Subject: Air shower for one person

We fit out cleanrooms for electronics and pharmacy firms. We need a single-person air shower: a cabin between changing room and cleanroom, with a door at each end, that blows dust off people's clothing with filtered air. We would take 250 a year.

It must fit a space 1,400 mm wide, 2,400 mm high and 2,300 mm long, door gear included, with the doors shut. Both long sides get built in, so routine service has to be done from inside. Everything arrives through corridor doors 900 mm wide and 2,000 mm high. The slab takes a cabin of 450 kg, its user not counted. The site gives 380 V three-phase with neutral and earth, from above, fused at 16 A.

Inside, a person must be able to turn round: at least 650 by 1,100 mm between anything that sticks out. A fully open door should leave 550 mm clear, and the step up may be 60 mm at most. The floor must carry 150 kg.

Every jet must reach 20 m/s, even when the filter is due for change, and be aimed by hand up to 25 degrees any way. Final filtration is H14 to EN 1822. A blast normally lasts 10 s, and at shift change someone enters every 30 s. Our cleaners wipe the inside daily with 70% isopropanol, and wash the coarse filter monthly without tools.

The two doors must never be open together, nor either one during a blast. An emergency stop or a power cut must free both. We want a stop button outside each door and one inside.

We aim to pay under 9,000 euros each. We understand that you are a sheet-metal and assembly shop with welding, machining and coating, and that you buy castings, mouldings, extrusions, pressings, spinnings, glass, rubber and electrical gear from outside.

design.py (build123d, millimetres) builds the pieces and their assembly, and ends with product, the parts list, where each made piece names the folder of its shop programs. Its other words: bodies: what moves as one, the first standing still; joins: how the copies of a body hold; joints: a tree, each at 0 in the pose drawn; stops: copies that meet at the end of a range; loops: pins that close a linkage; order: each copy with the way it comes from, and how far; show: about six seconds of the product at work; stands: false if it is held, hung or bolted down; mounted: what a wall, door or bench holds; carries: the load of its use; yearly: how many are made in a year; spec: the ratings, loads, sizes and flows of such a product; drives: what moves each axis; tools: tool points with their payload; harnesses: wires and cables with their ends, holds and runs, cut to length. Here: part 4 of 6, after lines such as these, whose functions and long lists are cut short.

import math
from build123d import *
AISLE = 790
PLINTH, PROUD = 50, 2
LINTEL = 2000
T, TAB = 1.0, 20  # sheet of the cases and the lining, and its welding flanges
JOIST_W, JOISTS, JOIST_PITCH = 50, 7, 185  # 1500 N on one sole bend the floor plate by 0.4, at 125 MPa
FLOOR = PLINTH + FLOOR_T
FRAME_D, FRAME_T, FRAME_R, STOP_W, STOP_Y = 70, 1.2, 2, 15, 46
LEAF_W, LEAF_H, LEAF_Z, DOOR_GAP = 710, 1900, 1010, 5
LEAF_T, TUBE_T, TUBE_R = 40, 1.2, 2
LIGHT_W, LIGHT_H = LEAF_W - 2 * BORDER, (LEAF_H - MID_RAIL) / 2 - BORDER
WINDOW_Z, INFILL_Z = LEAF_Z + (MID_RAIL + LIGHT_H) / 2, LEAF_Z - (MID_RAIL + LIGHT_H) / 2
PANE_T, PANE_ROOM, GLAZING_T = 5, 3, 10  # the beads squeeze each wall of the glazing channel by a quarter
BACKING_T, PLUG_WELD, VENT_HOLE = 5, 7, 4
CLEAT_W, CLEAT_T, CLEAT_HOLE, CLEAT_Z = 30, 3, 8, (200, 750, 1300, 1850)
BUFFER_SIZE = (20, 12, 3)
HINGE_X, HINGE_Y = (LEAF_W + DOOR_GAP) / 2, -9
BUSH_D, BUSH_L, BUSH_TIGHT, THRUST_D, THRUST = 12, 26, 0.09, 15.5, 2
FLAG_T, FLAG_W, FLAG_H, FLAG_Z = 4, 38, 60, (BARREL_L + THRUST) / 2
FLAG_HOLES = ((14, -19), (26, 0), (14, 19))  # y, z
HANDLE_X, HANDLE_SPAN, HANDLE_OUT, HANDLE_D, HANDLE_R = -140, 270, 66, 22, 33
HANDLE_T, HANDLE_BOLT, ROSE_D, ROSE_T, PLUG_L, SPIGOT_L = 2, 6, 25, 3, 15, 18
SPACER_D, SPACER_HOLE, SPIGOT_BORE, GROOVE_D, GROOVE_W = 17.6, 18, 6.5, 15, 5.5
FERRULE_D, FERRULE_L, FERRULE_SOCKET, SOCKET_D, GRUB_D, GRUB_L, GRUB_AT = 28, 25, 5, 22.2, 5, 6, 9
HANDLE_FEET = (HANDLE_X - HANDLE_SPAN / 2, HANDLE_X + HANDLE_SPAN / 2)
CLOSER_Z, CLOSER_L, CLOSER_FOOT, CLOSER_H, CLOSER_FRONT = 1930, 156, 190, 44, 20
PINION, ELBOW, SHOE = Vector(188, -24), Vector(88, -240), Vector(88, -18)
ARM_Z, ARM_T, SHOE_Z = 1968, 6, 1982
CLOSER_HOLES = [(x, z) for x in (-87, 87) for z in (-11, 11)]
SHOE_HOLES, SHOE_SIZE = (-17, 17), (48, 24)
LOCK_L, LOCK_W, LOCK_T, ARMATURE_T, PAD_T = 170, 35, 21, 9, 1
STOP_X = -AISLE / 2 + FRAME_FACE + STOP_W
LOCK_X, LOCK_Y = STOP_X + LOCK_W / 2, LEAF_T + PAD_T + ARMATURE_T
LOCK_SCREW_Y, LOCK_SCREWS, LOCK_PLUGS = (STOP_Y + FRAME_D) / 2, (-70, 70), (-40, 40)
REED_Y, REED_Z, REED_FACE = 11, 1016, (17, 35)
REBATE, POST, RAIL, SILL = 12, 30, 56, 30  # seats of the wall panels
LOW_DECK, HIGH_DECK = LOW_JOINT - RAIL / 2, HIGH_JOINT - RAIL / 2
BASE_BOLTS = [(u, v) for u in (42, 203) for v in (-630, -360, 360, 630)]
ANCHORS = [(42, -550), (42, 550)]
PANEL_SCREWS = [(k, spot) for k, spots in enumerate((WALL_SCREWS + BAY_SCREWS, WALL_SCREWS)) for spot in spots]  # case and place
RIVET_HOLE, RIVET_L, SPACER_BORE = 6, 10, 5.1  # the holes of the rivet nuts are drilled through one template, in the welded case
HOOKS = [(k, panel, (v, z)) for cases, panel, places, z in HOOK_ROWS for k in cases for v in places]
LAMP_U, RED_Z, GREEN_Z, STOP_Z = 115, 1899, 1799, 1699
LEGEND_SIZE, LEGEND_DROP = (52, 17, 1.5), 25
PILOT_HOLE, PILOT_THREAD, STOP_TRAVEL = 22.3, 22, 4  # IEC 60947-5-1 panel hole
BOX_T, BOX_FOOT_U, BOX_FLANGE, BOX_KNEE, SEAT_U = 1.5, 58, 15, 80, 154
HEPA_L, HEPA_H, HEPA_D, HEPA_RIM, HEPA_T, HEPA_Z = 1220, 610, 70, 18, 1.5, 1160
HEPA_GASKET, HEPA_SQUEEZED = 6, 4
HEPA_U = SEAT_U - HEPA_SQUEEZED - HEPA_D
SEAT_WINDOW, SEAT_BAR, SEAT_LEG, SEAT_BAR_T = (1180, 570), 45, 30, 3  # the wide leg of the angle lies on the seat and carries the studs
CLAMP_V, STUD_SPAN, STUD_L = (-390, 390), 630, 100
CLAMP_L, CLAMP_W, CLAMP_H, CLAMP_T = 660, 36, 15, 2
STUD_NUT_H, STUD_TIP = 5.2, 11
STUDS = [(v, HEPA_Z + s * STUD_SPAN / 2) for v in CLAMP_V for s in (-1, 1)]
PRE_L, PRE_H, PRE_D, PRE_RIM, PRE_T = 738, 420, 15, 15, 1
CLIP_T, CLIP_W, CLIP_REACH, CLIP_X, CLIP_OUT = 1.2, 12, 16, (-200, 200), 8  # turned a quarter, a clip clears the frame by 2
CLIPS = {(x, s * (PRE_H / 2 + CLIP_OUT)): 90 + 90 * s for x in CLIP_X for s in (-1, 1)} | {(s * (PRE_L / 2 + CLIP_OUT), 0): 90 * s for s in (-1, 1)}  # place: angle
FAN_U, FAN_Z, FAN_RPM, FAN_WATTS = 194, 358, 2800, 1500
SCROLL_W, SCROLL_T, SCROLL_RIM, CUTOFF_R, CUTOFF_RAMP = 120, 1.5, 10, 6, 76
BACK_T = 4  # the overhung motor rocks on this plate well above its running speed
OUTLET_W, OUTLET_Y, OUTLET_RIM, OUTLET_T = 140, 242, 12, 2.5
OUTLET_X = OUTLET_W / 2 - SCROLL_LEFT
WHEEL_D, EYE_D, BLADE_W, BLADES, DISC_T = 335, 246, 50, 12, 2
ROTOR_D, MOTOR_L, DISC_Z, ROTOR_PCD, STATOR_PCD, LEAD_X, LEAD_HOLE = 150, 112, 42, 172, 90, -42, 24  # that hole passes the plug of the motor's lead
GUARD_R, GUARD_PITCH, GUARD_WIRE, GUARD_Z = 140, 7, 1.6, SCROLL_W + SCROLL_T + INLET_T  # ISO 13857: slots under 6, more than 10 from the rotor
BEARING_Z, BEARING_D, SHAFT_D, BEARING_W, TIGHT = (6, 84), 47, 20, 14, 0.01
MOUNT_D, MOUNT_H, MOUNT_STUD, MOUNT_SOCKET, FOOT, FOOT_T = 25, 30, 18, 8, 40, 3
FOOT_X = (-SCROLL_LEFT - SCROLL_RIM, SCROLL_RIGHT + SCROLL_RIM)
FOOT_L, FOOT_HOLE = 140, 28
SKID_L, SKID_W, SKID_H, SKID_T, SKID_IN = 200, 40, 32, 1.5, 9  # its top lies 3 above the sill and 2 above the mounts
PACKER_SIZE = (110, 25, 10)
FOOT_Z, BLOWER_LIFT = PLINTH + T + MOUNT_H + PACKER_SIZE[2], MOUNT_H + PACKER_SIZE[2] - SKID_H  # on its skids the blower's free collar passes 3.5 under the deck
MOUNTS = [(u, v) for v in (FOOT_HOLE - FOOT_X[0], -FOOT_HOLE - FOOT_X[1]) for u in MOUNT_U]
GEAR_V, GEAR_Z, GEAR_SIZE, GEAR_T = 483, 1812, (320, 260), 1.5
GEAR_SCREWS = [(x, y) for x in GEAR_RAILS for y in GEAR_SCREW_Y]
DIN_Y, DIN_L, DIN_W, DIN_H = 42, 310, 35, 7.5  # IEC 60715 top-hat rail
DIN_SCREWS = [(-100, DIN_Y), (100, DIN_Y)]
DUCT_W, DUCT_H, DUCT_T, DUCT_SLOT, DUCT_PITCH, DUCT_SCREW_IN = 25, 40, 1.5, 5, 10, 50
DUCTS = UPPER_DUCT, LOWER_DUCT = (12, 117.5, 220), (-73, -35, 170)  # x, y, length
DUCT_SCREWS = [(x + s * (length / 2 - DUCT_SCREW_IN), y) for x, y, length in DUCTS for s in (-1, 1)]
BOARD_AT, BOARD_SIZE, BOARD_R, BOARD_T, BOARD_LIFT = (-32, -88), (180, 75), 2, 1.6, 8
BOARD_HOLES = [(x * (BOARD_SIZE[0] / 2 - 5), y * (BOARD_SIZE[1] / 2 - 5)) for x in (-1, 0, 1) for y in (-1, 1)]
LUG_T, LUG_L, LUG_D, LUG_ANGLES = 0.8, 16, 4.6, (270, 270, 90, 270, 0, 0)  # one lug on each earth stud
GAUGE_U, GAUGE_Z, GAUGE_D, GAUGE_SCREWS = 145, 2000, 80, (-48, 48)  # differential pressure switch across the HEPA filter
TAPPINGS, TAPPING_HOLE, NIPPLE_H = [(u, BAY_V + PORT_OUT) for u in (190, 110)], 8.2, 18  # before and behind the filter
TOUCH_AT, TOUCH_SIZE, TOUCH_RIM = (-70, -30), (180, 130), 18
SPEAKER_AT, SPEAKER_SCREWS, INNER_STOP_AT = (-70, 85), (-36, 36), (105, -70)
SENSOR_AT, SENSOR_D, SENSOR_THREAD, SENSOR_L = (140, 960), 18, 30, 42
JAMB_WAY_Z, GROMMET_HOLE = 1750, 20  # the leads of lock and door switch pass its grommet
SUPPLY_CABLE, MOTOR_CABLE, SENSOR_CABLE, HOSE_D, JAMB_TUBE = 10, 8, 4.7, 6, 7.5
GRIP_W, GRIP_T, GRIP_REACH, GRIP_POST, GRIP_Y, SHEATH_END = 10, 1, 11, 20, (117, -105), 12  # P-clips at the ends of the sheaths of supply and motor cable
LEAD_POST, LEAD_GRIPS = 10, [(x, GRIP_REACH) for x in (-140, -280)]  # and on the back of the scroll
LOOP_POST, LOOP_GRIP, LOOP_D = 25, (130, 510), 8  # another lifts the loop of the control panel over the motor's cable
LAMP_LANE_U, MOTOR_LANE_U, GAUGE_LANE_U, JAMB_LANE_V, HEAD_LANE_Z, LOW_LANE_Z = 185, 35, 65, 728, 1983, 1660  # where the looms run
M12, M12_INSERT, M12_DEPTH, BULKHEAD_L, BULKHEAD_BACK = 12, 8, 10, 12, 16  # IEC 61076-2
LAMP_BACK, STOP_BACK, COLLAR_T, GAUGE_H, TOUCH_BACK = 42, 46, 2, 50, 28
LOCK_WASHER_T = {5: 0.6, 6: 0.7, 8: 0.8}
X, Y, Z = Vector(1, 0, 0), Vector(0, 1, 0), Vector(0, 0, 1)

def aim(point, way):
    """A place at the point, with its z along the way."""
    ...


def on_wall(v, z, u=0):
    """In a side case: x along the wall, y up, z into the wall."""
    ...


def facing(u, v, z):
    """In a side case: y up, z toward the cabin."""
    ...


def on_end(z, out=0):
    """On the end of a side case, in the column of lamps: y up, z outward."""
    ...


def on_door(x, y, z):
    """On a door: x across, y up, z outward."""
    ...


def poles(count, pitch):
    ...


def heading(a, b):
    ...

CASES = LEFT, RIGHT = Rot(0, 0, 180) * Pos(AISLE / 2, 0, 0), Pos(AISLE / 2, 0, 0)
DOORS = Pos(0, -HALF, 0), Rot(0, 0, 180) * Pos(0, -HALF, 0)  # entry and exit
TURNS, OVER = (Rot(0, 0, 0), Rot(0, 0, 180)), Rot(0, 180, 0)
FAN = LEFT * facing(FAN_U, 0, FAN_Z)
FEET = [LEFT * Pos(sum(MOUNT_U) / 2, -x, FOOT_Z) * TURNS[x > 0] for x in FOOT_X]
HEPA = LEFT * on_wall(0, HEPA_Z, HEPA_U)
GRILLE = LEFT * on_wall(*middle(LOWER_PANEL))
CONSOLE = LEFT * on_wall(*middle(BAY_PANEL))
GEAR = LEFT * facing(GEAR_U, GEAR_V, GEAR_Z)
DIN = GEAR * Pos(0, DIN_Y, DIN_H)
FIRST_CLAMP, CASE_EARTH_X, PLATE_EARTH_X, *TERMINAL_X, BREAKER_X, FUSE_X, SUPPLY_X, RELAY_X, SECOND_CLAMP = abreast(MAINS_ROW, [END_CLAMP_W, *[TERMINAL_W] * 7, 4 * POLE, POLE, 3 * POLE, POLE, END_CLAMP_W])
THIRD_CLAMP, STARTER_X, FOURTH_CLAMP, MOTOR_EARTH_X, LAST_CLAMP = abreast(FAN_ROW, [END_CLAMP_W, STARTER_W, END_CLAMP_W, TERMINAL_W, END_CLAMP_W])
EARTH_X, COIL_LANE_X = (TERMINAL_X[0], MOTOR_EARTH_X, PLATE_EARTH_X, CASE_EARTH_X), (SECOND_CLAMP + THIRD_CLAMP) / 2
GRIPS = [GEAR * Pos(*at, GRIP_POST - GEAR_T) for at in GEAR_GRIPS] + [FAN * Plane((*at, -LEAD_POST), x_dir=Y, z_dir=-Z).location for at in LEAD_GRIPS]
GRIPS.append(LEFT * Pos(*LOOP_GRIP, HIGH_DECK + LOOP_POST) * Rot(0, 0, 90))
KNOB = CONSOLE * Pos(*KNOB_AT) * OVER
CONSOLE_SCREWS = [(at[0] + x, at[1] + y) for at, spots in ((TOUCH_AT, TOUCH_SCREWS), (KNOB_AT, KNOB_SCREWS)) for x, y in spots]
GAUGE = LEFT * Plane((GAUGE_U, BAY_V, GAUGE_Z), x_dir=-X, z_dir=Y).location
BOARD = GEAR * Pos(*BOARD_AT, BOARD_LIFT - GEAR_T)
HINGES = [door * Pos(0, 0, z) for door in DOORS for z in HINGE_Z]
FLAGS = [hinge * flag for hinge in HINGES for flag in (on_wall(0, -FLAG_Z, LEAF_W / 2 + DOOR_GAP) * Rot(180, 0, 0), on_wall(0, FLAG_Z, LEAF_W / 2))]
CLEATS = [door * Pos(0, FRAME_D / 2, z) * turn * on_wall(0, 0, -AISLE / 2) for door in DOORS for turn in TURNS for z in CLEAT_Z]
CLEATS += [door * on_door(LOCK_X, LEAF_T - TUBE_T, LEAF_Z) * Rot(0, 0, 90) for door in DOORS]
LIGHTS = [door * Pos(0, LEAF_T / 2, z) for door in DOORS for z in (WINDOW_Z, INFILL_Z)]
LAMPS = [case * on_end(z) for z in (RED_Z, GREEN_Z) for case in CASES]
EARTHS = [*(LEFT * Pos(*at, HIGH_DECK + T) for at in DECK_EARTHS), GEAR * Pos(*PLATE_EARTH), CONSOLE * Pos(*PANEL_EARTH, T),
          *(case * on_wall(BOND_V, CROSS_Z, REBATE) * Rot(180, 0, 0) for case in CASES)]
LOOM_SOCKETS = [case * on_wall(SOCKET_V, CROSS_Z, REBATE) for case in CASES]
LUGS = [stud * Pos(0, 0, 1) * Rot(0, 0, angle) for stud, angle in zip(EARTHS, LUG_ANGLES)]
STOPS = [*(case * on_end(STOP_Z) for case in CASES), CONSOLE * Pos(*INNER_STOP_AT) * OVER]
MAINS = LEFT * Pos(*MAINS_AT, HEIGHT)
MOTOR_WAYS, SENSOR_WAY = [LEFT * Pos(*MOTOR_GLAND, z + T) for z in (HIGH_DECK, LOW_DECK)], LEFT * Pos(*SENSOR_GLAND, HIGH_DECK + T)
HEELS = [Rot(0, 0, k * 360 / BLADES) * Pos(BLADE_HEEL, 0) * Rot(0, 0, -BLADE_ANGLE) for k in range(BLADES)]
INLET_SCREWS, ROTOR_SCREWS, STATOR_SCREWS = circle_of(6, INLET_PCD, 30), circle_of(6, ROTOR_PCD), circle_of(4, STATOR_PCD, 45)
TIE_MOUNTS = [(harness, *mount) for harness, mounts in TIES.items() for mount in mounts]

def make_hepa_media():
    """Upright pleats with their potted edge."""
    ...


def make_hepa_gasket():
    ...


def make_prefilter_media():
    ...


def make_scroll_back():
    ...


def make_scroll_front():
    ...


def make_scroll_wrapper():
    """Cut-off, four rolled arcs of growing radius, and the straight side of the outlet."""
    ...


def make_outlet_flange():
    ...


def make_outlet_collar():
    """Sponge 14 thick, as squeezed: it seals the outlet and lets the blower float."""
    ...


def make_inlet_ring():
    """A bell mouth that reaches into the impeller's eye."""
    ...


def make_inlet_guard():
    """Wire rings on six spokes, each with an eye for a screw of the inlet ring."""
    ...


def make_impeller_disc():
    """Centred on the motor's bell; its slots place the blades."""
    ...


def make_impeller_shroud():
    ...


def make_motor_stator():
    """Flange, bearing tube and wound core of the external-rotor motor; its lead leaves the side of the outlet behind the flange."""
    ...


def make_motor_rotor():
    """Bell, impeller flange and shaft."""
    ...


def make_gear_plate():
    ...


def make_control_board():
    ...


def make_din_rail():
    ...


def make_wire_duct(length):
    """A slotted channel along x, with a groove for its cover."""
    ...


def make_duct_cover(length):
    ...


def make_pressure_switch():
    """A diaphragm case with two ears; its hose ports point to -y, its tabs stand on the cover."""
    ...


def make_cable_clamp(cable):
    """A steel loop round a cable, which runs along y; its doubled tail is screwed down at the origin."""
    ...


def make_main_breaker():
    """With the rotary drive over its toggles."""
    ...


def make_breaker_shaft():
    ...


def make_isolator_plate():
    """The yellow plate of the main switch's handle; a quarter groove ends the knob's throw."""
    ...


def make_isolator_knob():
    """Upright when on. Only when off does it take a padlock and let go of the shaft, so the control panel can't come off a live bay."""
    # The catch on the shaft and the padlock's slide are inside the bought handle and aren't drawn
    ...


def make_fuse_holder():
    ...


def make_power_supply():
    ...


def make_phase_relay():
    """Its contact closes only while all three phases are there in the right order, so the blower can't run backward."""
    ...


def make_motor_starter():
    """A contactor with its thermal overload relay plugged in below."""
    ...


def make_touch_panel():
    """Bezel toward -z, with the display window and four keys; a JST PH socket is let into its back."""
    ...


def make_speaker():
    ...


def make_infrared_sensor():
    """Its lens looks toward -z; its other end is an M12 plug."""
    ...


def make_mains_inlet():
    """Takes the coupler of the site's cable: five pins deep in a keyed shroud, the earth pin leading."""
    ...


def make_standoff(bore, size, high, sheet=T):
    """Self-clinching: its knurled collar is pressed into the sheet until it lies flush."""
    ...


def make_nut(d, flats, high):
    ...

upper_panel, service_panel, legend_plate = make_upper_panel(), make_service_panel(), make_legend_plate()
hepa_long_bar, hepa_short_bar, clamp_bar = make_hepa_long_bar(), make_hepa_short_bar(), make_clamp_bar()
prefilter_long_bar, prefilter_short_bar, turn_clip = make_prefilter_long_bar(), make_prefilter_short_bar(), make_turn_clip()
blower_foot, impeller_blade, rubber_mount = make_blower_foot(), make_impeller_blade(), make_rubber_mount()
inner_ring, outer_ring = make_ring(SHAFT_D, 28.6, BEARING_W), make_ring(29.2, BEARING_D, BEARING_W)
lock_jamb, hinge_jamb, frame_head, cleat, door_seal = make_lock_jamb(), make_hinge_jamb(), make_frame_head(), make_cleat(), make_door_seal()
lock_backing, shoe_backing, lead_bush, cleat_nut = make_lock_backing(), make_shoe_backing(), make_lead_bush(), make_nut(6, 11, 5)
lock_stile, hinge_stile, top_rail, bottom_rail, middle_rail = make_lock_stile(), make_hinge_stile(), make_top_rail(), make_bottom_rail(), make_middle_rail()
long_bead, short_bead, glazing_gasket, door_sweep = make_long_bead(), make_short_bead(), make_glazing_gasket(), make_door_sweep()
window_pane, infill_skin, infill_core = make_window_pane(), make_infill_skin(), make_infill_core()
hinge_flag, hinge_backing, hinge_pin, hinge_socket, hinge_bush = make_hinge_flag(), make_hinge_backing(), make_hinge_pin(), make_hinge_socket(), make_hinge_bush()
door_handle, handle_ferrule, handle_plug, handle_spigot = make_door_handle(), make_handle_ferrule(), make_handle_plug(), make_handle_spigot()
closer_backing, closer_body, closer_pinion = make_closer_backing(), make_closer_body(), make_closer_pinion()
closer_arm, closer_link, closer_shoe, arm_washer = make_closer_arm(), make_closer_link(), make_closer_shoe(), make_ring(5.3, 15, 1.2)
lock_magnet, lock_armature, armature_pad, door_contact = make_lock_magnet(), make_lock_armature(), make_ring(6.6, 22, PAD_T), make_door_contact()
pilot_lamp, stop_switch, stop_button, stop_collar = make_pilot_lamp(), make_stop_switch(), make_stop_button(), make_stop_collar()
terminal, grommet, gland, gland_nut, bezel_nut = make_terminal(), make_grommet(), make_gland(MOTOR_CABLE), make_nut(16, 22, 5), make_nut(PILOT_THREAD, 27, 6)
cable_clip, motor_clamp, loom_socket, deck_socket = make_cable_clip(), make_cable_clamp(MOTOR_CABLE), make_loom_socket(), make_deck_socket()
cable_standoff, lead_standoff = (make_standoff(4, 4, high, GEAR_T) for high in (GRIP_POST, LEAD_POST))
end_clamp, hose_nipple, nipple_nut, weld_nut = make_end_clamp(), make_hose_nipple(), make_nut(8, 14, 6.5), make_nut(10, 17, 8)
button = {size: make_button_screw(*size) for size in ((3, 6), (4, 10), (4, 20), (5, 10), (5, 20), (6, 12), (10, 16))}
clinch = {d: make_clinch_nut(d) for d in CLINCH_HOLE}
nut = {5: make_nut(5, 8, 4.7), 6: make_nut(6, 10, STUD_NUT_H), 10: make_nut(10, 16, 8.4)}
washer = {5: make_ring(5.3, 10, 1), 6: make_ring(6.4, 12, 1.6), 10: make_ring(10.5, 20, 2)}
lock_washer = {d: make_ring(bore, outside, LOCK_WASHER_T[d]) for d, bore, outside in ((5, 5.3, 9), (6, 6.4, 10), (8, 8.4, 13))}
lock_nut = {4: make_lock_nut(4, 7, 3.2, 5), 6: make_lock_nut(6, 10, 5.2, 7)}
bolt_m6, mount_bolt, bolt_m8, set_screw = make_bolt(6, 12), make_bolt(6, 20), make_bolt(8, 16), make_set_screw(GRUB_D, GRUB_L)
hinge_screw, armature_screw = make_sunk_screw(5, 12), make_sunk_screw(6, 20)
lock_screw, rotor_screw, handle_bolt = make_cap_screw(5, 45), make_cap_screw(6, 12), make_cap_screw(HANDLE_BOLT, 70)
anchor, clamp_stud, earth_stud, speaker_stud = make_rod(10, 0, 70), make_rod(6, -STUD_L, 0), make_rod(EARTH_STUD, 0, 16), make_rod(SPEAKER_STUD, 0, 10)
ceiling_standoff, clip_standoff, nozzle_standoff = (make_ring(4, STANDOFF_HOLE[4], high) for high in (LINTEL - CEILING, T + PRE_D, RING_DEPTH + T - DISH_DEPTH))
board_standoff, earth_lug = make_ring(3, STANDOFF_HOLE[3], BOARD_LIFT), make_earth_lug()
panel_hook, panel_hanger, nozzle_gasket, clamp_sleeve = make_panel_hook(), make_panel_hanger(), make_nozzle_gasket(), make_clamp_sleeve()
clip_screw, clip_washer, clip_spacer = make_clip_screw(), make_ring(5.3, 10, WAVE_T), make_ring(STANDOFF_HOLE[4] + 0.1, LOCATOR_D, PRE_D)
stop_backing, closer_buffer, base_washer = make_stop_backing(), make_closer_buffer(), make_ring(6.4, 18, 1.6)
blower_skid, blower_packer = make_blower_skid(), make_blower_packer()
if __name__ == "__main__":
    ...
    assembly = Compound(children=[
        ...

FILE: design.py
        HEPA * make_hepa_media(),  # HEPA media-1
        HEPA * Pos(0, 0, HEPA_D + HEPA_SQUEEZED / 2) * make_hepa_gasket(),  # HEPA gasket-1
        *[LEFT * facing(HEPA_U, v, HEPA_Z) * clamp_bar for v in CLAMP_V],  # Clamp bar
        *[LEFT * on_wall(v, z, SEAT_U + BOX_T + SEAT_BAR_T) * clinch[6] for v, z in STUDS],  # Seat nut
        *[LEFT * facing(SEAT_U + STUD_TIP - STUD_L, v, z) * clamp_stud for v, z in STUDS],  # Clamp stud
        *[LEFT * facing(SEAT_U, v, z) * nut[6] for v, z in STUDS],  # Stud nut
        *[LEFT * on_wall(v, z, HEPA_U) * clamp_sleeve for v, z in STUDS],  # Clamp sleeve
        *[LEFT * facing(HEPA_U - CLAMP_T, v, z) * washer[6] for v, z in STUDS],  # Clamp washer
        *[LEFT * facing(HEPA_U - CLAMP_T - 1.6, v, z) * lock_nut[6] for v, z in STUDS],  # Clamp nut
        *[GRILLE * turn * Pos(0, -PRE_H / 2, T) * prefilter_long_bar for turn in TURNS],  # Prefilter long bar
        *[GRILLE * turn * Rot(0, 0, 90) * Pos(0, -PRE_L / 2, T) * prefilter_short_bar for turn in TURNS],  # Prefilter short bar
        GRILLE * Pos(0, 0, T + PRE_T) * make_prefilter_media(),  # Prefilter media-1
        *[GRILLE * Pos(*at) * clip_standoff for at in CLIPS],  # Clip standoff
        *[GRILLE * Pos(*at, T + PRE_D) * Rot(0, 0, angle) * turn_clip for at, angle in CLIPS.items()],  # Turn clip
        *[GRILLE * Pos(*at, T) * clip_spacer for at in CLIPS],  # Clip spacer
        *[GRILLE * Pos(*at, T + PRE_D + CLIP_T) * clip_washer for at in CLIPS],  # Clip washer
        *[GRILLE * Pos(*at, T + PRE_D) * clip_screw for at in CLIPS],  # Clip screw

        FAN * Pos(0, 0, -BACK_T) * make_scroll_back(),  # Scroll back-1
        FAN * make_scroll_wrapper(),  # Scroll wrapper-1
        FAN * Pos(0, 0, SCROLL_W) * make_scroll_front(),  # Scroll front-1
        FAN * Pos(OUTLET_X, OUTLET_Y, SCROLL_W / 2) * Rot(-90, 0, 0) * make_outlet_flange(),  # Outlet flange-1
        FAN * Pos(OUTLET_X, OUTLET_Y + OUTLET_T, SCROLL_W / 2) * Rot(-90, 0, 0) * make_outlet_collar(),  # Outlet collar-1
        *[foot * blower_foot for foot in FEET],  # Blower foot
        *[foot * Pos(0, FOOT_HOLE, -PACKER_SIZE[2]) * blower_packer for foot in FEET],  # Blower packer
        *[LEFT * Pos(REBATE + 3 * T + SKID_L / 2, math.copysign(SKID_IN, x) - x, PLINTH + T) * blower_skid for x in FOOT_X],  # Blower skid
        FAN * Pos(0, 0, SCROLL_W + SCROLL_T) * make_inlet_ring(),  # Inlet ring-1
        FAN * Pos(0, 0, GUARD_Z) * make_inlet_guard(),  # Inlet guard-1
        *[FAN * aim((*at, SCROLL_W), -Z) * clinch[5] for at in INLET_SCREWS],  # Inlet nut
        *[FAN * Pos(*at, GUARD_Z + GUARD_WIRE) * lock_washer[5] for at in INLET_SCREWS],  # Inlet washer
        *[FAN * Pos(*at, GUARD_Z + GUARD_WIRE + LOCK_WASHER_T[5]) * button[5, 10] for at in INLET_SCREWS],  # Inlet screw
        FAN * make_motor_stator(),  # Motor stator-1
        FAN * make_motor_rotor(),  # Motor rotor-1
        *[FAN * Pos(0, 0, z) * outer_ring for z in BEARING_Z],  # Bearing outer ring
        *[FAN * Pos(0, 0, z) * inner_ring for z in BEARING_Z],  # Bearing inner ring
        *[FAN * aim((*at, -BACK_T), -Z) * lock_washer[8] for at in STATOR_SCREWS],  # Motor washer
        *[FAN * aim((*at, -BACK_T - LOCK_WASHER_T[8]), -Z) * bolt_m8 for at in STATOR_SCREWS],  # Motor bolt
        FAN * Pos(0, 0, DISC_Z) * make_impeller_disc(),  # Impeller disc-1
        *[FAN * heel * Pos(0, 0, DISC_Z + DISC_T) * impeller_blade for heel in HEELS],  # Impeller blade
        FAN * Pos(0, 0, DISC_Z + DISC_T + BLADE_W) * make_impeller_shroud(),  # Impeller shroud-1
        *[FAN * Pos(*at, DISC_Z + DISC_T) * lock_washer[6] for at in ROTOR_SCREWS],  # Impeller washer
        *[FAN * Pos(*at, DISC_Z + DISC_T + LOCK_WASHER_T[6]) * rotor_screw for at in ROTOR_SCREWS],  # Impeller screw
        *[LEFT * Pos(*at, PLINTH + T) * rubber_mount for at in MOUNTS],  # Rubber mount
        *[LEFT * aim((*at, PLINTH), -Z) * clinch[6] for at in MOUNTS],  # Mount nut
        *[LEFT * Pos(*at, FOOT_Z + FOOT_T) * lock_washer[6] for at in MOUNTS],  # Mount washer
        *[LEFT * Pos(*at, FOOT_Z + FOOT_T + LOCK_WASHER_T[6]) * mount_bolt for at in MOUNTS],  # Mount bolt

        *[door * Pos(-AISLE / 2, 0, FLOOR) * lock_jamb for door in DOORS],  # Lock jamb
        *[door * Pos(AISLE / 2, 0, FLOOR) * hinge_jamb for door in DOORS],  # Hinge jamb
        *[door * Pos(0, 0, LINTEL) * frame_head for door in DOORS],  # Frame head
        *[at * cleat for at in CLEATS],  # Cleat
        *[at * Pos(0, 0, CLEAT_T) * cleat_nut for at in CLEATS],  # Cleat nut
        *[door * Pos(0, FRAME_D / 2, z) * turn * facing(-AISLE / 2 - T, 0, 0) * button[6, 12] for door in DOORS for turn in TURNS for z in CLEAT_Z],  # Jamb screw
        *[door * on_door(0, STOP_Y, FLOOR) * door_seal for door in DOORS],  # Door seal
        *[door * Pos(-LEAF_W / 2, 0, LEAF_Z) * lock_stile for door in DOORS],  # Lock stile
        *[door * Pos(LEAF_W / 2, 0, LEAF_Z) * hinge_stile for door in DOORS],  # Hinge stile
        *[door * Pos(0, 0, LEAF_Z + LEAF_H / 2) * top_rail for door in DOORS],  # Top rail
        *[door * Pos(0, 0, LEAF_Z - LEAF_H / 2) * bottom_rail for door in DOORS],  # Bottom rail
        *[door * Pos(0, 0, LEAF_Z) * middle_rail for door in DOORS],  # Middle rail
        *[door * Pos(0, TUBE_R, LEAF_Z - LEAF_H / 2) * door_sweep for door in DOORS],  # Door sweep
        *[light * face * Rot(0, a, 0) * Pos(-LIGHT_W / 2, -LEAF_T / 2) * long_bead for light in LIGHTS for face in TURNS for a in (0, 180)],  # Long bead
        *[light * face * Rot(0, a, 0) * Pos(-LIGHT_H / 2, -LEAF_T / 2) * short_bead for light in LIGHTS for face in TURNS for a in (90, 270)],  # Short bead
        *[light * on_door(0, 0, 0) * glazing_gasket for light in LIGHTS],  # Glazing gasket
        *[door * on_door(0, LEAF_T / 2, WINDOW_Z) * window_pane for door in DOORS],  # Window pane
        *[door * on_door(0, LEAF_T / 2, INFILL_Z) * infill_core for door in DOORS],  # Infill core
        *[door * on_door(0, LEAF_T / 2 + y, INFILL_Z) * infill_skin for door in DOORS for y in poles(2, PANE_T - T)],  # Infill skin
        *[flag * hinge_flag for flag in FLAGS],  # Hinge flag
        *[flag * Pos(0, 0, -TUBE_T - BACKING_T) * hinge_backing for flag in FLAGS],  # Hinge backing
        *[flag * Pos(*at, FLAG_T) * hinge_screw for flag in FLAGS for at in FLAG_HOLES],  # Hinge screw
        *[hinge * Pos(HINGE_X, HINGE_Y, -THRUST / 2) * hinge_pin for hinge in HINGES],  # Hinge pin
        *[hinge * Pos(HINGE_X, HINGE_Y, THRUST / 2) * hinge_socket for hinge in HINGES],  # Hinge socket
        *[hinge * Pos(HINGE_X, HINGE_Y, THRUST / 2) * hinge_bush for hinge in HINGES],  # Hinge bush
        *[door * on_door(HANDLE_X, -ROSE_T, LEAF_Z) * door_handle for door in DOORS],  # Door handle
        *[door * on_door(HANDLE_X, LEAF_T + ROSE_T + FERRULE_L - FERRULE_SOCKET, LEAF_Z) * OVER * door_handle for door in DOORS],  # Door handle
        *[door * on_door(x, LEAF_T + ROSE_T, LEAF_Z) * OVER * handle_ferrule for door in DOORS for x in HANDLE_FEET],  # Handle ferrule
        *[door * on_door(x, 0, LEAF_Z) * handle_plug for door in DOORS for x in HANDLE_FEET],  # Handle plug
        *[door * aim((x, LEAF_T, LEAF_Z), Y) * handle_spigot for door in DOORS for x in HANDLE_FEET],  # Handle spigot
        *[door * aim((x, LEAF_T + ROSE_T + SPIGOT_L, LEAF_Z), Y) * handle_bolt for door in DOORS for x in HANDLE_FEET],  # Handle bolt
        *[door * aim((x, LEAF_T + ROSE_T + GRUB_AT, LEAF_Z - GROOVE_D / 2 - GRUB_L), -Z) * set_screw for door in DOORS for x in HANDLE_FEET],  # Handle set screw
        *[door * on_door(PINION.X, TUBE_T + BACKING_T, CLOSER_Z) * closer_backing for door in DOORS],  # Closer backing
        *[door * Pos(PINION + Z * CLOSER_Z) * closer_body for door in DOORS],  # Closer body
        *[door * on_door(PINION.X + (CLOSER_L - BUFFER_SIZE[0]) / 2, PINION.Y - CLOSER_FRONT, CLOSER_Z) * closer_buffer for door in DOORS],  # Closer buffer
        *[door * on_door(PINION.X + x, -10, CLOSER_Z + z) * button[5, 20] for door in DOORS for x, z in CLOSER_HOLES],  # Closer screw
        *[door * Pos(PINION + Z * CLOSER_Z) * Rot(0, 0, heading(PINION, ELBOW)) * closer_pinion for door in DOORS],  # Closer pinion
        *[door * Pos(PINION + Z * ARM_Z) * Rot(0, 0, heading(PINION, ELBOW)) * closer_arm for door in DOORS],  # Closer arm
        *[door * Pos(PINION + Z * (ARM_Z + ARM_T)) * arm_washer for door in DOORS],  # Arm washer
        *[door * Pos(PINION + Z * (ARM_Z + ARM_T + 1.2)) * button[5, 10] for door in DOORS],  # Arm screw
        *[door * Pos(SHOE + Z * SHOE_Z) * Rot(0, 0, heading(SHOE, ELBOW)) * closer_link for door in DOORS],  # Closer link
        *[door * Pos(SHOE + Z * SHOE_Z) * closer_shoe for door in DOORS],  # Closer shoe
        *[door * on_door(SHOE.X, FRAME_T + BACKING_T, SHOE_Z) * shoe_backing for door in DOORS],  # Shoe backing
        *[door * on_door(SHOE.X + x, -3, SHOE_Z) * button[5, 10] for door in DOORS for x in SHOE_HOLES],  # Shoe screw
        *[door * Pos(LOCK_X, LOCK_Y, LEAF_Z) * lock_magnet for door in DOORS],  # Lock magnet
        *[door * facing(STOP_X - FRAME_T, LOCK_SCREW_Y, LEAF_Z) * lock_backing for door in DOORS],  # Lock backing
        *[door * facing(STOP_X - FRAME_T - BACKING_T, LOCK_SCREW_Y, LEAF_Z) * lead_bush for door in DOORS],  # Lead bush
        *[door * aim((STOP_X + LOCK_W, LOCK_SCREW_Y, LEAF_Z + z), X) * lock_screw for door in DOORS for z in LOCK_SCREWS],  # Magnet screw
        *[door * aim((LOCK_X, LEAF_T, LEAF_Z), Y) * armature_pad for door in DOORS],  # Armature pad
        *[door * on_door(LOCK_X, LEAF_T + PAD_T, LEAF_Z) * OVER * lock_armature for door in DOORS],  # Lock armature
        *[door * aim((LOCK_X, LOCK_Y - 0.5, LEAF_Z), Y) * armature_screw for door in DOORS],  # Armature screw
        *[door * on_wall(REED_Y, REED_Z, -LEAF_W / 2 - DOOR_GAP) * door_contact for door in DOORS],  # Door switch
        *[door * facing(-LEAF_W / 2, REED_Y, REED_Z) * door_contact for door in DOORS],  # Door magnet

        *[case * on_end(RED_Z) * pilot_lamp for case in CASES],  # Red lamp
        *[case * on_end(GREEN_Z) * pilot_lamp for case in CASES],  # Green lamp
        *[lamp * Pos(0, -LEGEND_DROP) * legend_plate for lamp in LAMPS],  # Legend plate
        *[stop * stop_collar for stop in STOPS],  # Stop collar
        *[stop * Pos(0, 0, COLLAR_T) * stop_switch for stop in STOPS],  # Stop switch
        *[stop * Pos(0, 0, COLLAR_T) * stop_button for stop in STOPS],  # Stop button
        *[at * aim((0, 0, -T), -Z) * bezel_nut for at in LAMPS + STOPS],  # Bezel nut
        CONSOLE * Pos(*TOUCH_AT) * make_touch_panel(),  # Touch panel-1
        KNOB * make_isolator_plate(),  # Isolator plate-1
        KNOB * make_isolator_knob(),  # Isolator knob-1
        *[CONSOLE * Pos(*at, T) * clinch[4] for at in CONSOLE_SCREWS],  # Console nut
        *[CONSOLE * aim((*at, -4), -Z) * button[4, 10] for at in CONSOLE_SCREWS],  # Console screw
        CONSOLE * Pos(*SPEAKER_AT, T) * make_speaker(),  # Speaker-1
        *[CONSOLE * Pos(*SPEAKER_AT) * Pos(x, 0) * speaker_stud for x in SPEAKER_SCREWS],  # Speaker stud
        *[CONSOLE * Pos(*SPEAKER_AT) * Pos(x, 0, T + 2) * lock_nut[4] for x in SPEAKER_SCREWS],  # Speaker nut
        LEFT * on_wall(*SENSOR_AT) * make_infrared_sensor(),  # Infrared sensor-1
        LEFT * on_wall(*SENSOR_AT, T) * make_nut(SENSOR_D, 24, 4),  # Sensor nut-1
        GEAR * Pos(0, 0, -GEAR_T) * make_gear_plate(),  # Gear plate-1
        *[GEAR * aim((*at, -GEAR_T - T), -Z) * clinch[5] for at in GEAR_SCREWS],  # Plate nut
        *[GEAR * Pos(*at) * button[5, 10] for at in GEAR_SCREWS],  # Plate screw
        GEAR * Pos(0, DIN_Y) * make_din_rail(),  # DIN rail-1
        *[GEAR * aim((*at, -GEAR_T), -Z) * clinch[4] for at in DIN_SCREWS],  # Rail nut
        *[GEAR * Pos(*at, 1) * button[4, 10] for at in DIN_SCREWS],  # Rail screw

        *[DIN * Pos(x, 0) * terminal for x in TERMINAL_X[1:]],  # Terminal
        *[DIN * Pos(x, 0) * terminal for x in EARTH_X],  # Earth terminal
        *[DIN * Pos(x, 0) * end_clamp for x in (FIRST_CLAMP, SECOND_CLAMP, THIRD_CLAMP, FOURTH_CLAMP, LAST_CLAMP)],  # End clamp
        DIN * Pos(BREAKER_X, 0) * make_main_breaker(),  # Main breaker-1
        DIN * Pos(BREAKER_X, 0) * make_breaker_shaft(),  # Breaker shaft-1
        DIN * Pos(FUSE_X, 0) * make_fuse_holder(),  # Fuse holder-1
        DIN * Pos(SUPPLY_X, 0) * make_power_supply(),  # Power supply-1
        DIN * Pos(RELAY_X, 0) * make_phase_relay(),  # Phase relay-1
        DIN * Pos(STARTER_X, 0) * make_motor_starter(),  # Motor starter-1
        GEAR * Pos(*UPPER_DUCT[:2]) * make_wire_duct(UPPER_DUCT[2]),  # Upper duct-1
        GEAR * Pos(*LOWER_DUCT[:2]) * make_wire_duct(LOWER_DUCT[2]),  # Lower duct-1
        GEAR * Pos(*UPPER_DUCT[:2]) * make_duct_cover(UPPER_DUCT[2]),  # Upper duct cover-1
        GEAR * Pos(*LOWER_DUCT[:2]) * make_duct_cover(LOWER_DUCT[2]),  # Lower duct cover-1
        *[GEAR * aim((*at, -GEAR_T), -Z) * clinch[4] for at in DUCT_SCREWS],  # Duct nut
        *[GEAR * Pos(*at, DUCT_T) * button[4, 10] for at in DUCT_SCREWS],  # Duct screw
        GAUGE * make_pressure_switch(),  # Pressure switch-1
        *[GAUGE * aim((x, 0, -T), -Z) * clinch[4] for x in GAUGE_SCREWS],  # Switch nut
        *[GAUGE * Pos(x, 0, 3) * button[4, 10] for x in GAUGE_SCREWS],  # Switch screw
        *[LEFT * Pos(*at, HIGH_DECK + T) * hose_nipple for at in TAPPINGS],  # Hose nipple
        *[LEFT * aim((*at, HIGH_DECK), -Z) * nipple_nut for at in TAPPINGS],  # Nipple nut
        *[at * cable_clip for _, _, at in TIE_MOUNTS],  # Cable clip
        *[grip * Pos(0, 0, -GRIP_POST) * cable_standoff for grip in GRIPS[:2]],  # Cable standoff
        *[grip * Pos(0, 0, -LEAD_POST) * lead_standoff for grip in GRIPS[2:4]],  # Lead standoff
        GRIPS[4] * Pos(0, 0, -LOOP_POST) * make_standoff(4, 4, LOOP_POST, T),  # Loop standoff-1
        GRIPS[0] * make_cable_clamp(SUPPLY_CABLE),  # Cable clamp-1
        *[grip * motor_clamp for grip in GRIPS[1:4]],  # Motor cable clamp
        GRIPS[4] * make_cable_clamp(LOOP_D),  # Loop clamp-1
        *[grip * Pos(0, 0, 2 * GRIP_T) * button[4, 10] for grip in GRIPS],  # Cable screw
        BOARD * make_control_board(),  # Control board-1
        *[BOARD * Pos(*at, -BOARD_LIFT) * board_standoff for at in BOARD_HOLES],  # Board standoff
        *[BOARD * Pos(*at, BOARD_T) * button[3, 6] for at in BOARD_HOLES],  # Board screw
        *[at * Pos(0, 0, -sheet) * earth_stud for at, sheet in zip(EARTHS, (T, T, GEAR_T, T, T, T))],  # Earth stud
        *[at * washer[5] for at in EARTHS],  # Earth washer
        *[at * earth_lug for at in LUGS],  # Earth lug
        *[at * Pos(0, 0, 1 + LUG_T) * nut[5] for at in EARTHS],  # Earth nut
        MAINS * make_mains_inlet(),  # Mains inlet-1
        MOTOR_WAYS[0] * gland,  # Gland-1
        MOTOR_WAYS[1] * deck_socket,  # Blower socket-1
        SENSOR_WAY * deck_socket,  # Sensor socket-1
        *[at * aim((0, 0, -T), -Z) * gland_nut for at in (MAINS, *MOTOR_WAYS, SENSOR_WAY)],  # Gland nut
        *[case * on_wall(JAMB_LANE_V, JAMB_WAY_Z) * grommet for case in CASES],  # Grommet
        *[at * loom_socket for at in LOOM_SOCKETS],  # Loom socket
    ])

# ---------------------------------------------------------------- pieces

WHITE, STEEL, SILVER, GREY = "#e4e4e8 paint", "stainless steel", "#c3c8cf paint", "grey paint"


def made(material, finish, *names):
    return {name: {"folder": name.lower().replace(" ", "_"), "material": material, "finish": finish} for name in names}


def bought(what, *names, **more):
    return {name: {"bought": what, **more} for name in names}


def stainless(what, *names, **more):
    return bought(what, *names, material="stainless steel 304", finish=STEEL, **more)


def hardened(what, *names):
    """A self-clinching part for stainless sheet, which it must be harder than."""
    return bought(what, *names, material="stainless steel 420", finish=STEEL)


def thread(male, d, pitch, z0, z1, at=(0, 0)):
    return {"male": male, "d": d, "pitch": pitch, "from": [*at, z0], "to": [*at, z1]}


MOTOR = f"external-rotor motor 380 V three-phase {FAN_WATTS} W {FAN_RPM} rpm with thermal protector in its star point, and a lead of 4 x 1.5 mm2 with an S-coded M12 plug"
CLOSER, ARMS, STOP = "hydraulic door closer EN 1154 size 2, 15 N m, with backcheck", "door closer arm set", "emergency stop switch 22 mm, twist release, 1 NC, 12 V 3 A, tabs 4.8"
BREAKER, HANDLE = "four-pole isolating circuit breaker 400 V 10 A with rotary drive", "door-coupling rotary handle 64 x 64, interlocked, for padlocks"
SPONGE, RUBBER = (dict(material=material, finish="black rubber") for material in ("foam EPDM", "rubber EPDM"))
PINION_TOP = ARM_Z - CLOSER_Z + ARM_T - 0.5

PIECES = {
    **made("FR4", "green plastic", "Control board"),
    **made("galvanised steel DX51D", "zinc steel", "Gear plate"),
    **made("acrylic", "#1c5fb0 plastic", "Legend plate"),
    **made("steel DC01", WHITE, "Diffuser", "Short rib", "Control skin", "Plain skin", "Blower pan", "Case pan",
           "Blower deck", "Lower deck", "Gland deck", "Upper deck", "Supply cap", "Case cap", "Partition", "Bay partition", "Apron stop",
           "Wall rib", "Gear rail", "Pressure box", "Filter ledge", "Top pan", "Top lid", "Top rib", "Blower skid", "Panel hanger"),
    **made("stainless steel 304", STEEL, "Floor plate", "Ceiling", "Return grille", "Lower panel", "Filter panel", "Nozzle panel", "Upper panel",
           "Control panel", "Service panel", "Nozzle ring", "Clamp bar", "Turn clip", "Lock jamb", "Hinge jamb", "Frame head", "Cleat",
           "Lock stile", "Hinge stile", "Top rail", "Bottom rail", "Middle rail", "Long bead", "Short bead", "Infill skin", "Hinge flag", "Hinge backing",
           "Hinge pin", "Hinge socket", "Handle plug", "Handle spigot", "Closer backing", "Lock backing", "Shoe backing", "Panel rib", "Panel hook", "Clamp sleeve"),
    **made("stainless steel 304", "polished stainless steel", "Nozzle socket", "Nozzle ball", "Door handle", "Handle ferrule"),
    **made("steel DC01", GREY, "Scroll wrapper", "Scroll front", "Outlet flange", "Inlet ring"),
    **made("aluminium 5052-H32", "aluminium", "Impeller disc", "Impeller blade", "Impeller shroud"),
    **made("mild steel S235", WHITE, "Side rail", "End rail", "Bearer", "Joist", "Lifting bracket", "Seat long bar", "Seat short bar", "Anchor sleeve", "Stop backing",
           "Near post", "Far post"),
    **made("mild steel S235", GREY, "Scroll back", "Blower foot"),
    **made("aluminium 6063-T6", "aluminium", "HEPA long bar", "HEPA short bar", "Prefilter long bar", "Prefilter short bar", "Blower packer"),
    **made("rubber EPDM", "black rubber", "Nozzle liner"),
    **made("acetal (POM)", "light grey plastic", "Hinge bush"),
    **made("foam", "white plastic", "Infill core"),  # a rigid foam board
    **made("foam", "dark grey plastic", "Sound pad", "Nozzle gasket"),

    **bought(MOTOR, "Motor stator", finish="aluminium", grams=8200, threads=[thread(False, 8, 1.25, 0, 16, at) for at in STATOR_SCREWS]),
    **bought(MOTOR, "Motor rotor", finish="black paint", grams=3800, threads=[thread(False, 6, 1, DISC_Z, DISC_Z - 10, at) for at in ROTOR_SCREWS]),
    **bought("BEARING 6204", "Bearing outer ring", "Bearing inner ring"),
    **bought("wire finger guard for a 280 inlet, gaps 5.4", "Inlet guard", finish="zinc steel", grams=200),
    **bought("rubber mount 25 x 30, M6 stud and M6 socket", "Rubber mount", material="rubber NR", finish="black rubber", grams=35,
             threads=[thread(True, 6, 1, 0, -MOUNT_STUD), thread(False, 6, 1, MOUNT_H, MOUNT_H - MOUNT_SOCKET)]),
    **bought("HEPA filter media, H14 glass paper, mini-pleat pack 50 deep", "HEPA media", material="filter paper", finish="white plastic", grams=3600),
    **bought("prefilter media, G4 polyester fleece between meshes", "Prefilter media", material="felt", finish="white plastic", grams=280),
    **bought("sponge gasket strip 15 x 6", "HEPA gasket", **SPONGE, grams=45),
    **bought("self-adhesive hollow D profile 9 x 12.5", "Lower gasket", "Plenum gasket", "Upper gasket", "Bay gasket", **RUBBER),
    **bought("edge channel 6 x 5 for 2 mm sheet", "Port trim", **RUBBER),
    **bought("sponge gasket strip 12 x 14", "Outlet collar", **SPONGE, grams=14),
    **bought("self-adhesive lip profile 9 x 8", "Door seal", **RUBBER),
    **bought("door sweep profile 18 x 8.3 with a slanted lip", "Door sweep", **RUBBER),
    **bought("glazing channel for 5 mm panes", "Glazing gasket", material="rubber EPDM", finish="#b9c0bd plastic", grams=300),
    **bought("toughened glass 574 x 819 x 5, edges ground", "Window pane", material="glass", finish="clear", grams=5880),
    **bought(CLOSER, "Closer body", material="aluminium A380", finish=SILVER, grams=780),
    **bought(CLOSER, "Closer pinion", finish="zinc steel", grams=80, threads=[thread(False, 5, 0.8, PINION_TOP, PINION_TOP - 13)]),
    **bought(ARMS, "Closer arm", finish=SILVER, grams=240),
    **bought(ARMS, "Closer link", finish=SILVER, grams=100),
    **bought(ARMS, "Closer shoe", finish=SILVER, grams=50),
    **bought("self-adhesive buffer 20 x 12 x 3, 90 Shore A", "Closer buffer", material="rubber PU", finish="#c3c8cf plastic"),
    **bought("electromagnetic lock 12 V 4 W, 1500 N, open without power, with AWG22 leads", "Lock magnet", finish="aluminium", grams=800),
    **bought("armature plate 130 x 31 x 9 with two guide pins", "Lock armature", finish="zinc steel", grams=280),
    **bought("rubber washer 6.6 x 22 x 1", "Armature pad", **RUBBER, grams=1),
    **bought("flush reed switch 12 V 0.1 A, with AWG22 leads", "Door switch", finish="black plastic", grams=6),
    **bought("flush magnet in housing", "Door magnet", finish="black plastic", grams=8),
    **bought("pilot lamp 22 mm, red LED 12 V 0.25 W, tabs 2.8", "Red lamp", finish="#a80f1c plastic", grams=20, threads=[thread(True, PILOT_THREAD, 1.5, 0, -18)]),
    **bought("pilot lamp 22 mm, green LED 12 V 0.25 W, tabs 2.8", "Green lamp", finish="#0b6b42 plastic", grams=20, threads=[thread(True, PILOT_THREAD, 1.5, 0, -18)]),
    **bought(STOP, "Stop switch", finish="black plastic", grams=35, threads=[thread(True, PILOT_THREAD, 1.5, 0, -20)]),
    **bought(STOP, "Stop button", finish="#c42408 plastic", grams=15),
    **bought("guard collar 70 for a 22 mm button", "Stop collar", finish="#f4dc14 plastic", grams=20),
    **bought("bezel nut M22 x 1.5", "Bezel nut", finish="black plastic", grams=3, threads=[thread(False, PILOT_THREAD, 1.5, 0, 6)]),
    **bought("touch panel with two-digit display, 12 V 2 W, JST PH socket", "Touch panel", finish="#24457e plastic", grams=260),
    **bought("speaker 57 mm, 16 ohm 1 W", "Speaker", finish="black plastic", grams=60),
    **bought("LED panel light 600 x 200 with DC socket 5.5 x 2.1, 12 V 18 W", "Ceiling light", finish="white plastic", grams=850),
    **bought("infrared time-of-flight sensor M18 with M12 plug, NPN, 12 V 0.3 W, background suppressed beyond 600", "Infrared sensor", finish="black plastic", grams=40, threads=[thread(True, SENSOR_D, 1, 0, SENSOR_THREAD)]),
    **stainless("thin nut M18 x 1", "Sensor nut", threads=[thread(False, SENSOR_D, 1, 0, 4)]),
    **bought("top-hat rail 35 x 7.5", "DIN rail", finish="zinc steel", grams=105),
    **bought("rail terminal 4 mm2, 800 V 32 A", "Terminal", finish="grey plastic", grams=9),
    **bought("rail earth terminal 4 mm2", "Earth terminal", finish="#7fb52a plastic", grams=14),
    **bought("rail end clamp", "End clamp", finish="grey plastic", grams=7),
    **bought("slotted wiring duct 25 x 40", "Upper duct", "Lower duct", material="PVC", finish="grey plastic"),
    **bought("wiring duct cover 25", "Upper duct cover", "Lower duct cover", material="PVC", finish="grey plastic"),
    **bought("differential pressure switch 50 to 500 Pa, set to 250, contact 12 V 0.1 A, tabs 2.8", "Pressure switch", finish="light grey plastic", grams=150),
    **stainless("bulkhead hose nipple M8 for a 4 mm hose", "Hose nipple", threads=[thread(True, 8, 1.25, 0, -8)]),
    **bought("hexagon weld nut DIN 929 M8", "Nipple nut", material="mild steel S235", finish="steel", threads=[thread(False, 8, 1.25, 0, 6.5)]),
    **bought("cable tie mount 28 x 28 with acrylic foam adhesive", "Cable clip", material="PA6", finish="white plastic"),
    **stainless("P-clip for a 10 mm cable", "Cable clamp"),
    **stainless("P-clip for an 8 mm cable", "Motor cable clamp", "Loop clamp"),
    **bought(BREAKER, "Main breaker", finish="light grey plastic", grams=520),
    **bought(BREAKER, "Breaker shaft", finish="zinc steel", grams=50),
    **bought(HANDLE, "Isolator plate", finish="#f4dc14 plastic", grams=35),
    **bought(HANDLE, "Isolator knob", finish="#c42408 plastic", grams=25),
    **bought("rail fuse holder, one pole and neutral, with fuse 250 V 2 A", "Fuse holder", finish="light grey plastic", grams=60),
    **bought("rail power supply 220 V to 12 V 60 W", "Power supply", finish="dark grey plastic", grams=190),
    **bought("phase sequence and failure relay 380 V, contact 250 V 5 A", "Phase relay", finish="light grey plastic", grams=65),
    **bought("contactor 400 V 9 A, coil 12 V, with thermal overload relay 2.5 to 4 A, self-resetting", "Motor starter", finish="dark grey plastic", grams=520),
    **bought("GLAND M16", "Gland", finish="light grey plastic"),
    **bought("panel socket M12 S-coded, 3 poles and earth, 630 V 12 A, IP67, M16 x 1.5, with 2 m of 4 x 1.5 mm2", "Blower socket", finish="nickel", grams=25, threads=[thread(True, 16, 1.5, 0, -BULKHEAD_L)]),
    **bought("panel socket M12 A-coded, 4 poles, 4 A, IP67, M16 x 1.5, with 0.5 m AWG22 leads", "Sensor socket", finish="nickel", grams=20, threads=[thread(True, 16, 1.5, 0, -BULKHEAD_L)]),
    **bought("gland lock nut M16 x 1.5", "Gland nut", finish="light grey plastic", grams=2, threads=[thread(False, 16, 1.5, 0, 5)]),
    **bought("snap grommet for a 20 mm hole", "Grommet", **RUBBER, grams=1),
    **bought("Mini-Fit Jr. housing 2 x 6 with panel ears", "Loom socket", material="PA6 V0", finish="white plastic", grams=4),
    **bought("push-in cable bush for an 8 mm hole", "Lead bush", material="PA6", finish="black plastic"),
    **bought("mains inlet connector IEC 61535, five poles, 400 V 16 A, M16 x 1.5, with a tail of 5 x 2.5 mm2", "Mains inlet", material="PA6 V0", finish="light grey plastic", grams=25, threads=[thread(True, 16, 1.5, 0, -8)]),
    # The anchors end at the floor line, without their cones and sleeves
    **bought("expansion anchor M10 x 140", "Floor anchor", finish="zinc steel", grams=43, threads=[thread(True, 10, 1.5, 30, 70)]),

    **stainless("blind rivet nut M4, knurled, small countersunk head", "Panel nut", threads=[thread(False, 4, 0.7, 0, RIVET_L)]),
    **bought("CLINCH M4", "Lid nut", "Rail nut", "Duct nut", "Switch nut"),
    **hardened("CLINCH M4", "Light nut", "Console nut"),
    **bought("CLINCH M5", "Inlet nut", "Plate nut"),
    **bought("CLINCH M6", "Base nut", "Top nut", "Seat nut", "Mount nut"),
    **bought("STANDOFF M3x8", "Board standoff"),
    **bought("STANDOFF M4x10", "Lead standoff"),
    **hardened("STANDOFF M4x16", "Clip standoff"),
    **bought("STANDOFF M4x20", "Ceiling standoff", "Cable standoff"),
    **hardened("self-clinching spacer 4.5 x 7.1 x 12, knurled collar, without thread", "Panel spacer"),
    **bought("STANDOFF M4x25", "Loop standoff"),
    **hardened("STANDOFF M4x25", "Nozzle standoff"),
    **hardened("STUD M4x10", "Speaker stud"),
    **hardened("STUD M5x16", "Earth stud"),
    **stainless("ROD M6x100", "Clamp stud"),
    **stainless("ISO7380 M3x6", "Board screw"),
    **stainless("ISO7380 M4x10", "Nozzle screw", "Ceiling screw", "Light screw", "Lid screw", "Console screw", "Rail screw", "Duct screw", "Switch screw", "Cable screw"),
    **stainless("ISO7380 M4x20", "Panel screw"),
    **stainless("knurled thumb screw DIN 464 M4 x 20", "Grille screw", threads=[thread(True, 4, 0.7, 0, -20)]),
    **stainless("socket shoulder screw M4 x 8, shoulder 5 x 2", "Clip screw", threads=[thread(True, 4, 0.7, 0, -8)]),
    **bought("DIN137 M5", "Clip washer", material="stainless spring steel 301", finish=STEEL),
    **bought("spacer 7.2 x 15 x 15", "Clip spacer", material="PA6", finish="white plastic"),
    **stainless("ISO7380 M5x10", "Inlet screw", "Arm screw", "Shoe screw", "Plate screw"),
    **stainless("ISO7380 M5x20", "Closer screw"),
    **stainless("ISO7380 M6x12", "Jamb screw"),
    **stainless("ISO7380 M10x16", "Blanking screw"),
    **bought("hexagon weld nut DIN 929 M10", "Lifting nut", material="mild steel S235", finish="steel", threads=[thread(False, 10, 1.5, 0, 8)]),
    **stainless("hexagon weld nut DIN 929 M6", "Cleat nut", threads=[thread(False, 6, 1, 0, 5)]),
    **stainless("ISO4762 M5x45", "Magnet screw"),
    **stainless("ISO4762 M6x12", "Impeller screw"),
    **stainless("ISO4762 M6x70", "Handle bolt"),
    **stainless("ISO10642 M5x12", "Hinge screw"),
    **stainless("ISO10642 M6x20", "Armature screw"),
    **stainless("ISO4026 M5x6", "Handle set screw"),
    **stainless("ISO4017 M6x20", "Mount bolt"),
    **stainless("ISO4017 M6x12", "Base bolt", "Top bolt"),
    **stainless("ISO4017 M8x16", "Motor bolt"),
    **stainless("ISO4032 M5", "Earth nut"),
    **stainless("ISO4032 M6", "Stud nut"),
    **stainless("ISO4032 M10", "Anchor nut"),
    **stainless("ISO10511 M4", "Speaker nut"),
    **stainless("ISO7040 M6", "Clamp nut"),
    **stainless("ribbed lock washer 5.3 x 9 x 0.6", "Inlet washer"),
    **stainless("ribbed lock washer 6.4 x 10 x 0.7", "Impeller washer", "Mount washer"),
    **stainless("ribbed lock washer 8.4 x 13 x 0.8", "Motor washer"),
    **stainless("toothed lock washer DIN 6798 A 5.3", "Earth washer"),
    **bought("crimp ring lug M5 for 2.5 mm2", "Earth lug", material="copper", finish="tin"),
    **stainless("ISO7089 M6", "Top washer", "Clamp washer"),
    **stainless("large washer 6.4 x 18 x 1.6", "Base washer"),
    **stainless("ISO7089 M10", "Anchor washer"),
    **stainless("large washer 5.3 x 15 x 1.2", "Arm washer"),
}

# ---------------------------------------------------------------- joins and order of assembly

JOINS, ORDER, BODIES, JOINTS, LOOPS, END_STOPS = [], [], {"frame": []}, [], [], []
PARTITIONS = "Bay partition-1", "Partition-1"


def point(place, at=(0, 0, 0)):
    return [round(c, 3) for c in (place * Pos(*at)).position]


def way(place, along=Z):
    return (place * Pos(along)).position - place.position


def copies(name, count=1, batch=0):
    """The names of a batch of like copies."""
    return [f"{name}-{batch * count + k + 1}" for k in range(count)]


def at_screws(name, case, spots):
    return [f"{name}-{PANEL_SCREWS.index((case, spot)) + 1}" for spot in spots]


def hooks_of(case, panel):
    return [f"Panel hook-{n}" for n, hook in enumerate(HOOKS, 1) if hook[:2] == (case, panel)]


def listed(names):
    return [names] if isinstance(names, str) else list(names)


def join(how, these, those):
    JOINS.extend([a, b, how] for a in listed(these) for b in listed(those))


def put(names, *moves, **more):
    """A step; the moves lead from the place outward."""
    step = {"put": listed(names), **more}
    if len(moves) == 1:
        step.update({"from": moves[0].normalized(), "travel": round(moves[0].length)})
    elif moves:
        step["path"] = moves
    return step


def group(name, *steps):
    ORDER.append({"group": name, "steps": list(steps)})
    return "@" + name


def clinched(sheet, *sets):
    """A sheet with its nuts, studs or standoffs pressed in; each set is (copies, the side that they come from)."""
    for names, _ in sets:
        join("press", names, sheet)  # they hold by the sheet that flows into their undercut, not by a tight fit
    return group(sheet + " with inserts", put(sheet), *(put(names, side * 30) for names, side in sets))


def stuck(*sheets):
    """Sticks the tie mounts onto these sheets, once they are coated and degreased; gives copy and place."""
    mounts = {}
    for n, (_, sheet, at) in enumerate(TIE_MOUNTS, 1):
        if sheet in sheets:
            join("glue", f"Cable clip-{n}", sheet)
            mounts[f"Cable clip-{n}"] = at
    return mounts


def base():
    """MIG welded in a jig and coated; the floor plate is then bonded on."""
    bearers, ends, joists, nuts = copies("Bearer", 2), copies("End rail", 2), copies("Joist", JOISTS), len(BASE_BOLTS) // 2
    join("weld", joists + ends, bearers)
    join("weld", ends, copies("Side rail", 2))
    join("glue", "Floor plate-1", bearers + ends + joists)

    def sleeved(k):
        sleeves = copies("Anchor sleeve", len(ANCHORS), k)
        join("weld", sleeves, bearers[k])
        return group(bearers[k] + " with sleeves", put(clinched(bearers[k], (copies("Base nut", nuts, 2 * k), -Z))), put(sleeves, -Z * 60))

    return group("base", put(sleeved(0)), put(joists, Z * 80), put(sleeved(1), X * 80), put(ends, Z * 80),
                 *(put(clinched(f"Side rail-{k + 1}", (copies("Base nut", nuts, 2 * k + 1), -Z)), way(case, X) * 80) for k, case in enumerate(CASES)),
                 put("Floor plate-1", Z * 80))


def pressure_box():
    """The seat's frame is welded flat on the bench and stitched to the sheet; the diffuser is spot welded on."""
    # Powder hardly reaches under the diffuser, so all faces of that room get a weld-through zinc primer first, which has no step of its own
    long, short = copies("Seat long bar", 2), copies("Seat short bar", 2)
    join("weld", long, short)
    join("weld", [*long, *short, "Diffuser-1"], "Pressure box-1")
    nutted = [clinched(bar, (copies("Seat nut", 4)[k::2], -X)) for k, bar in enumerate(long)]
    return group("pressure box", put("Pressure box-1"), put(group("seat frame", put(nutted), put(short, -X * 60)), -X * 60), put("Diffuser-1", -X * 60))
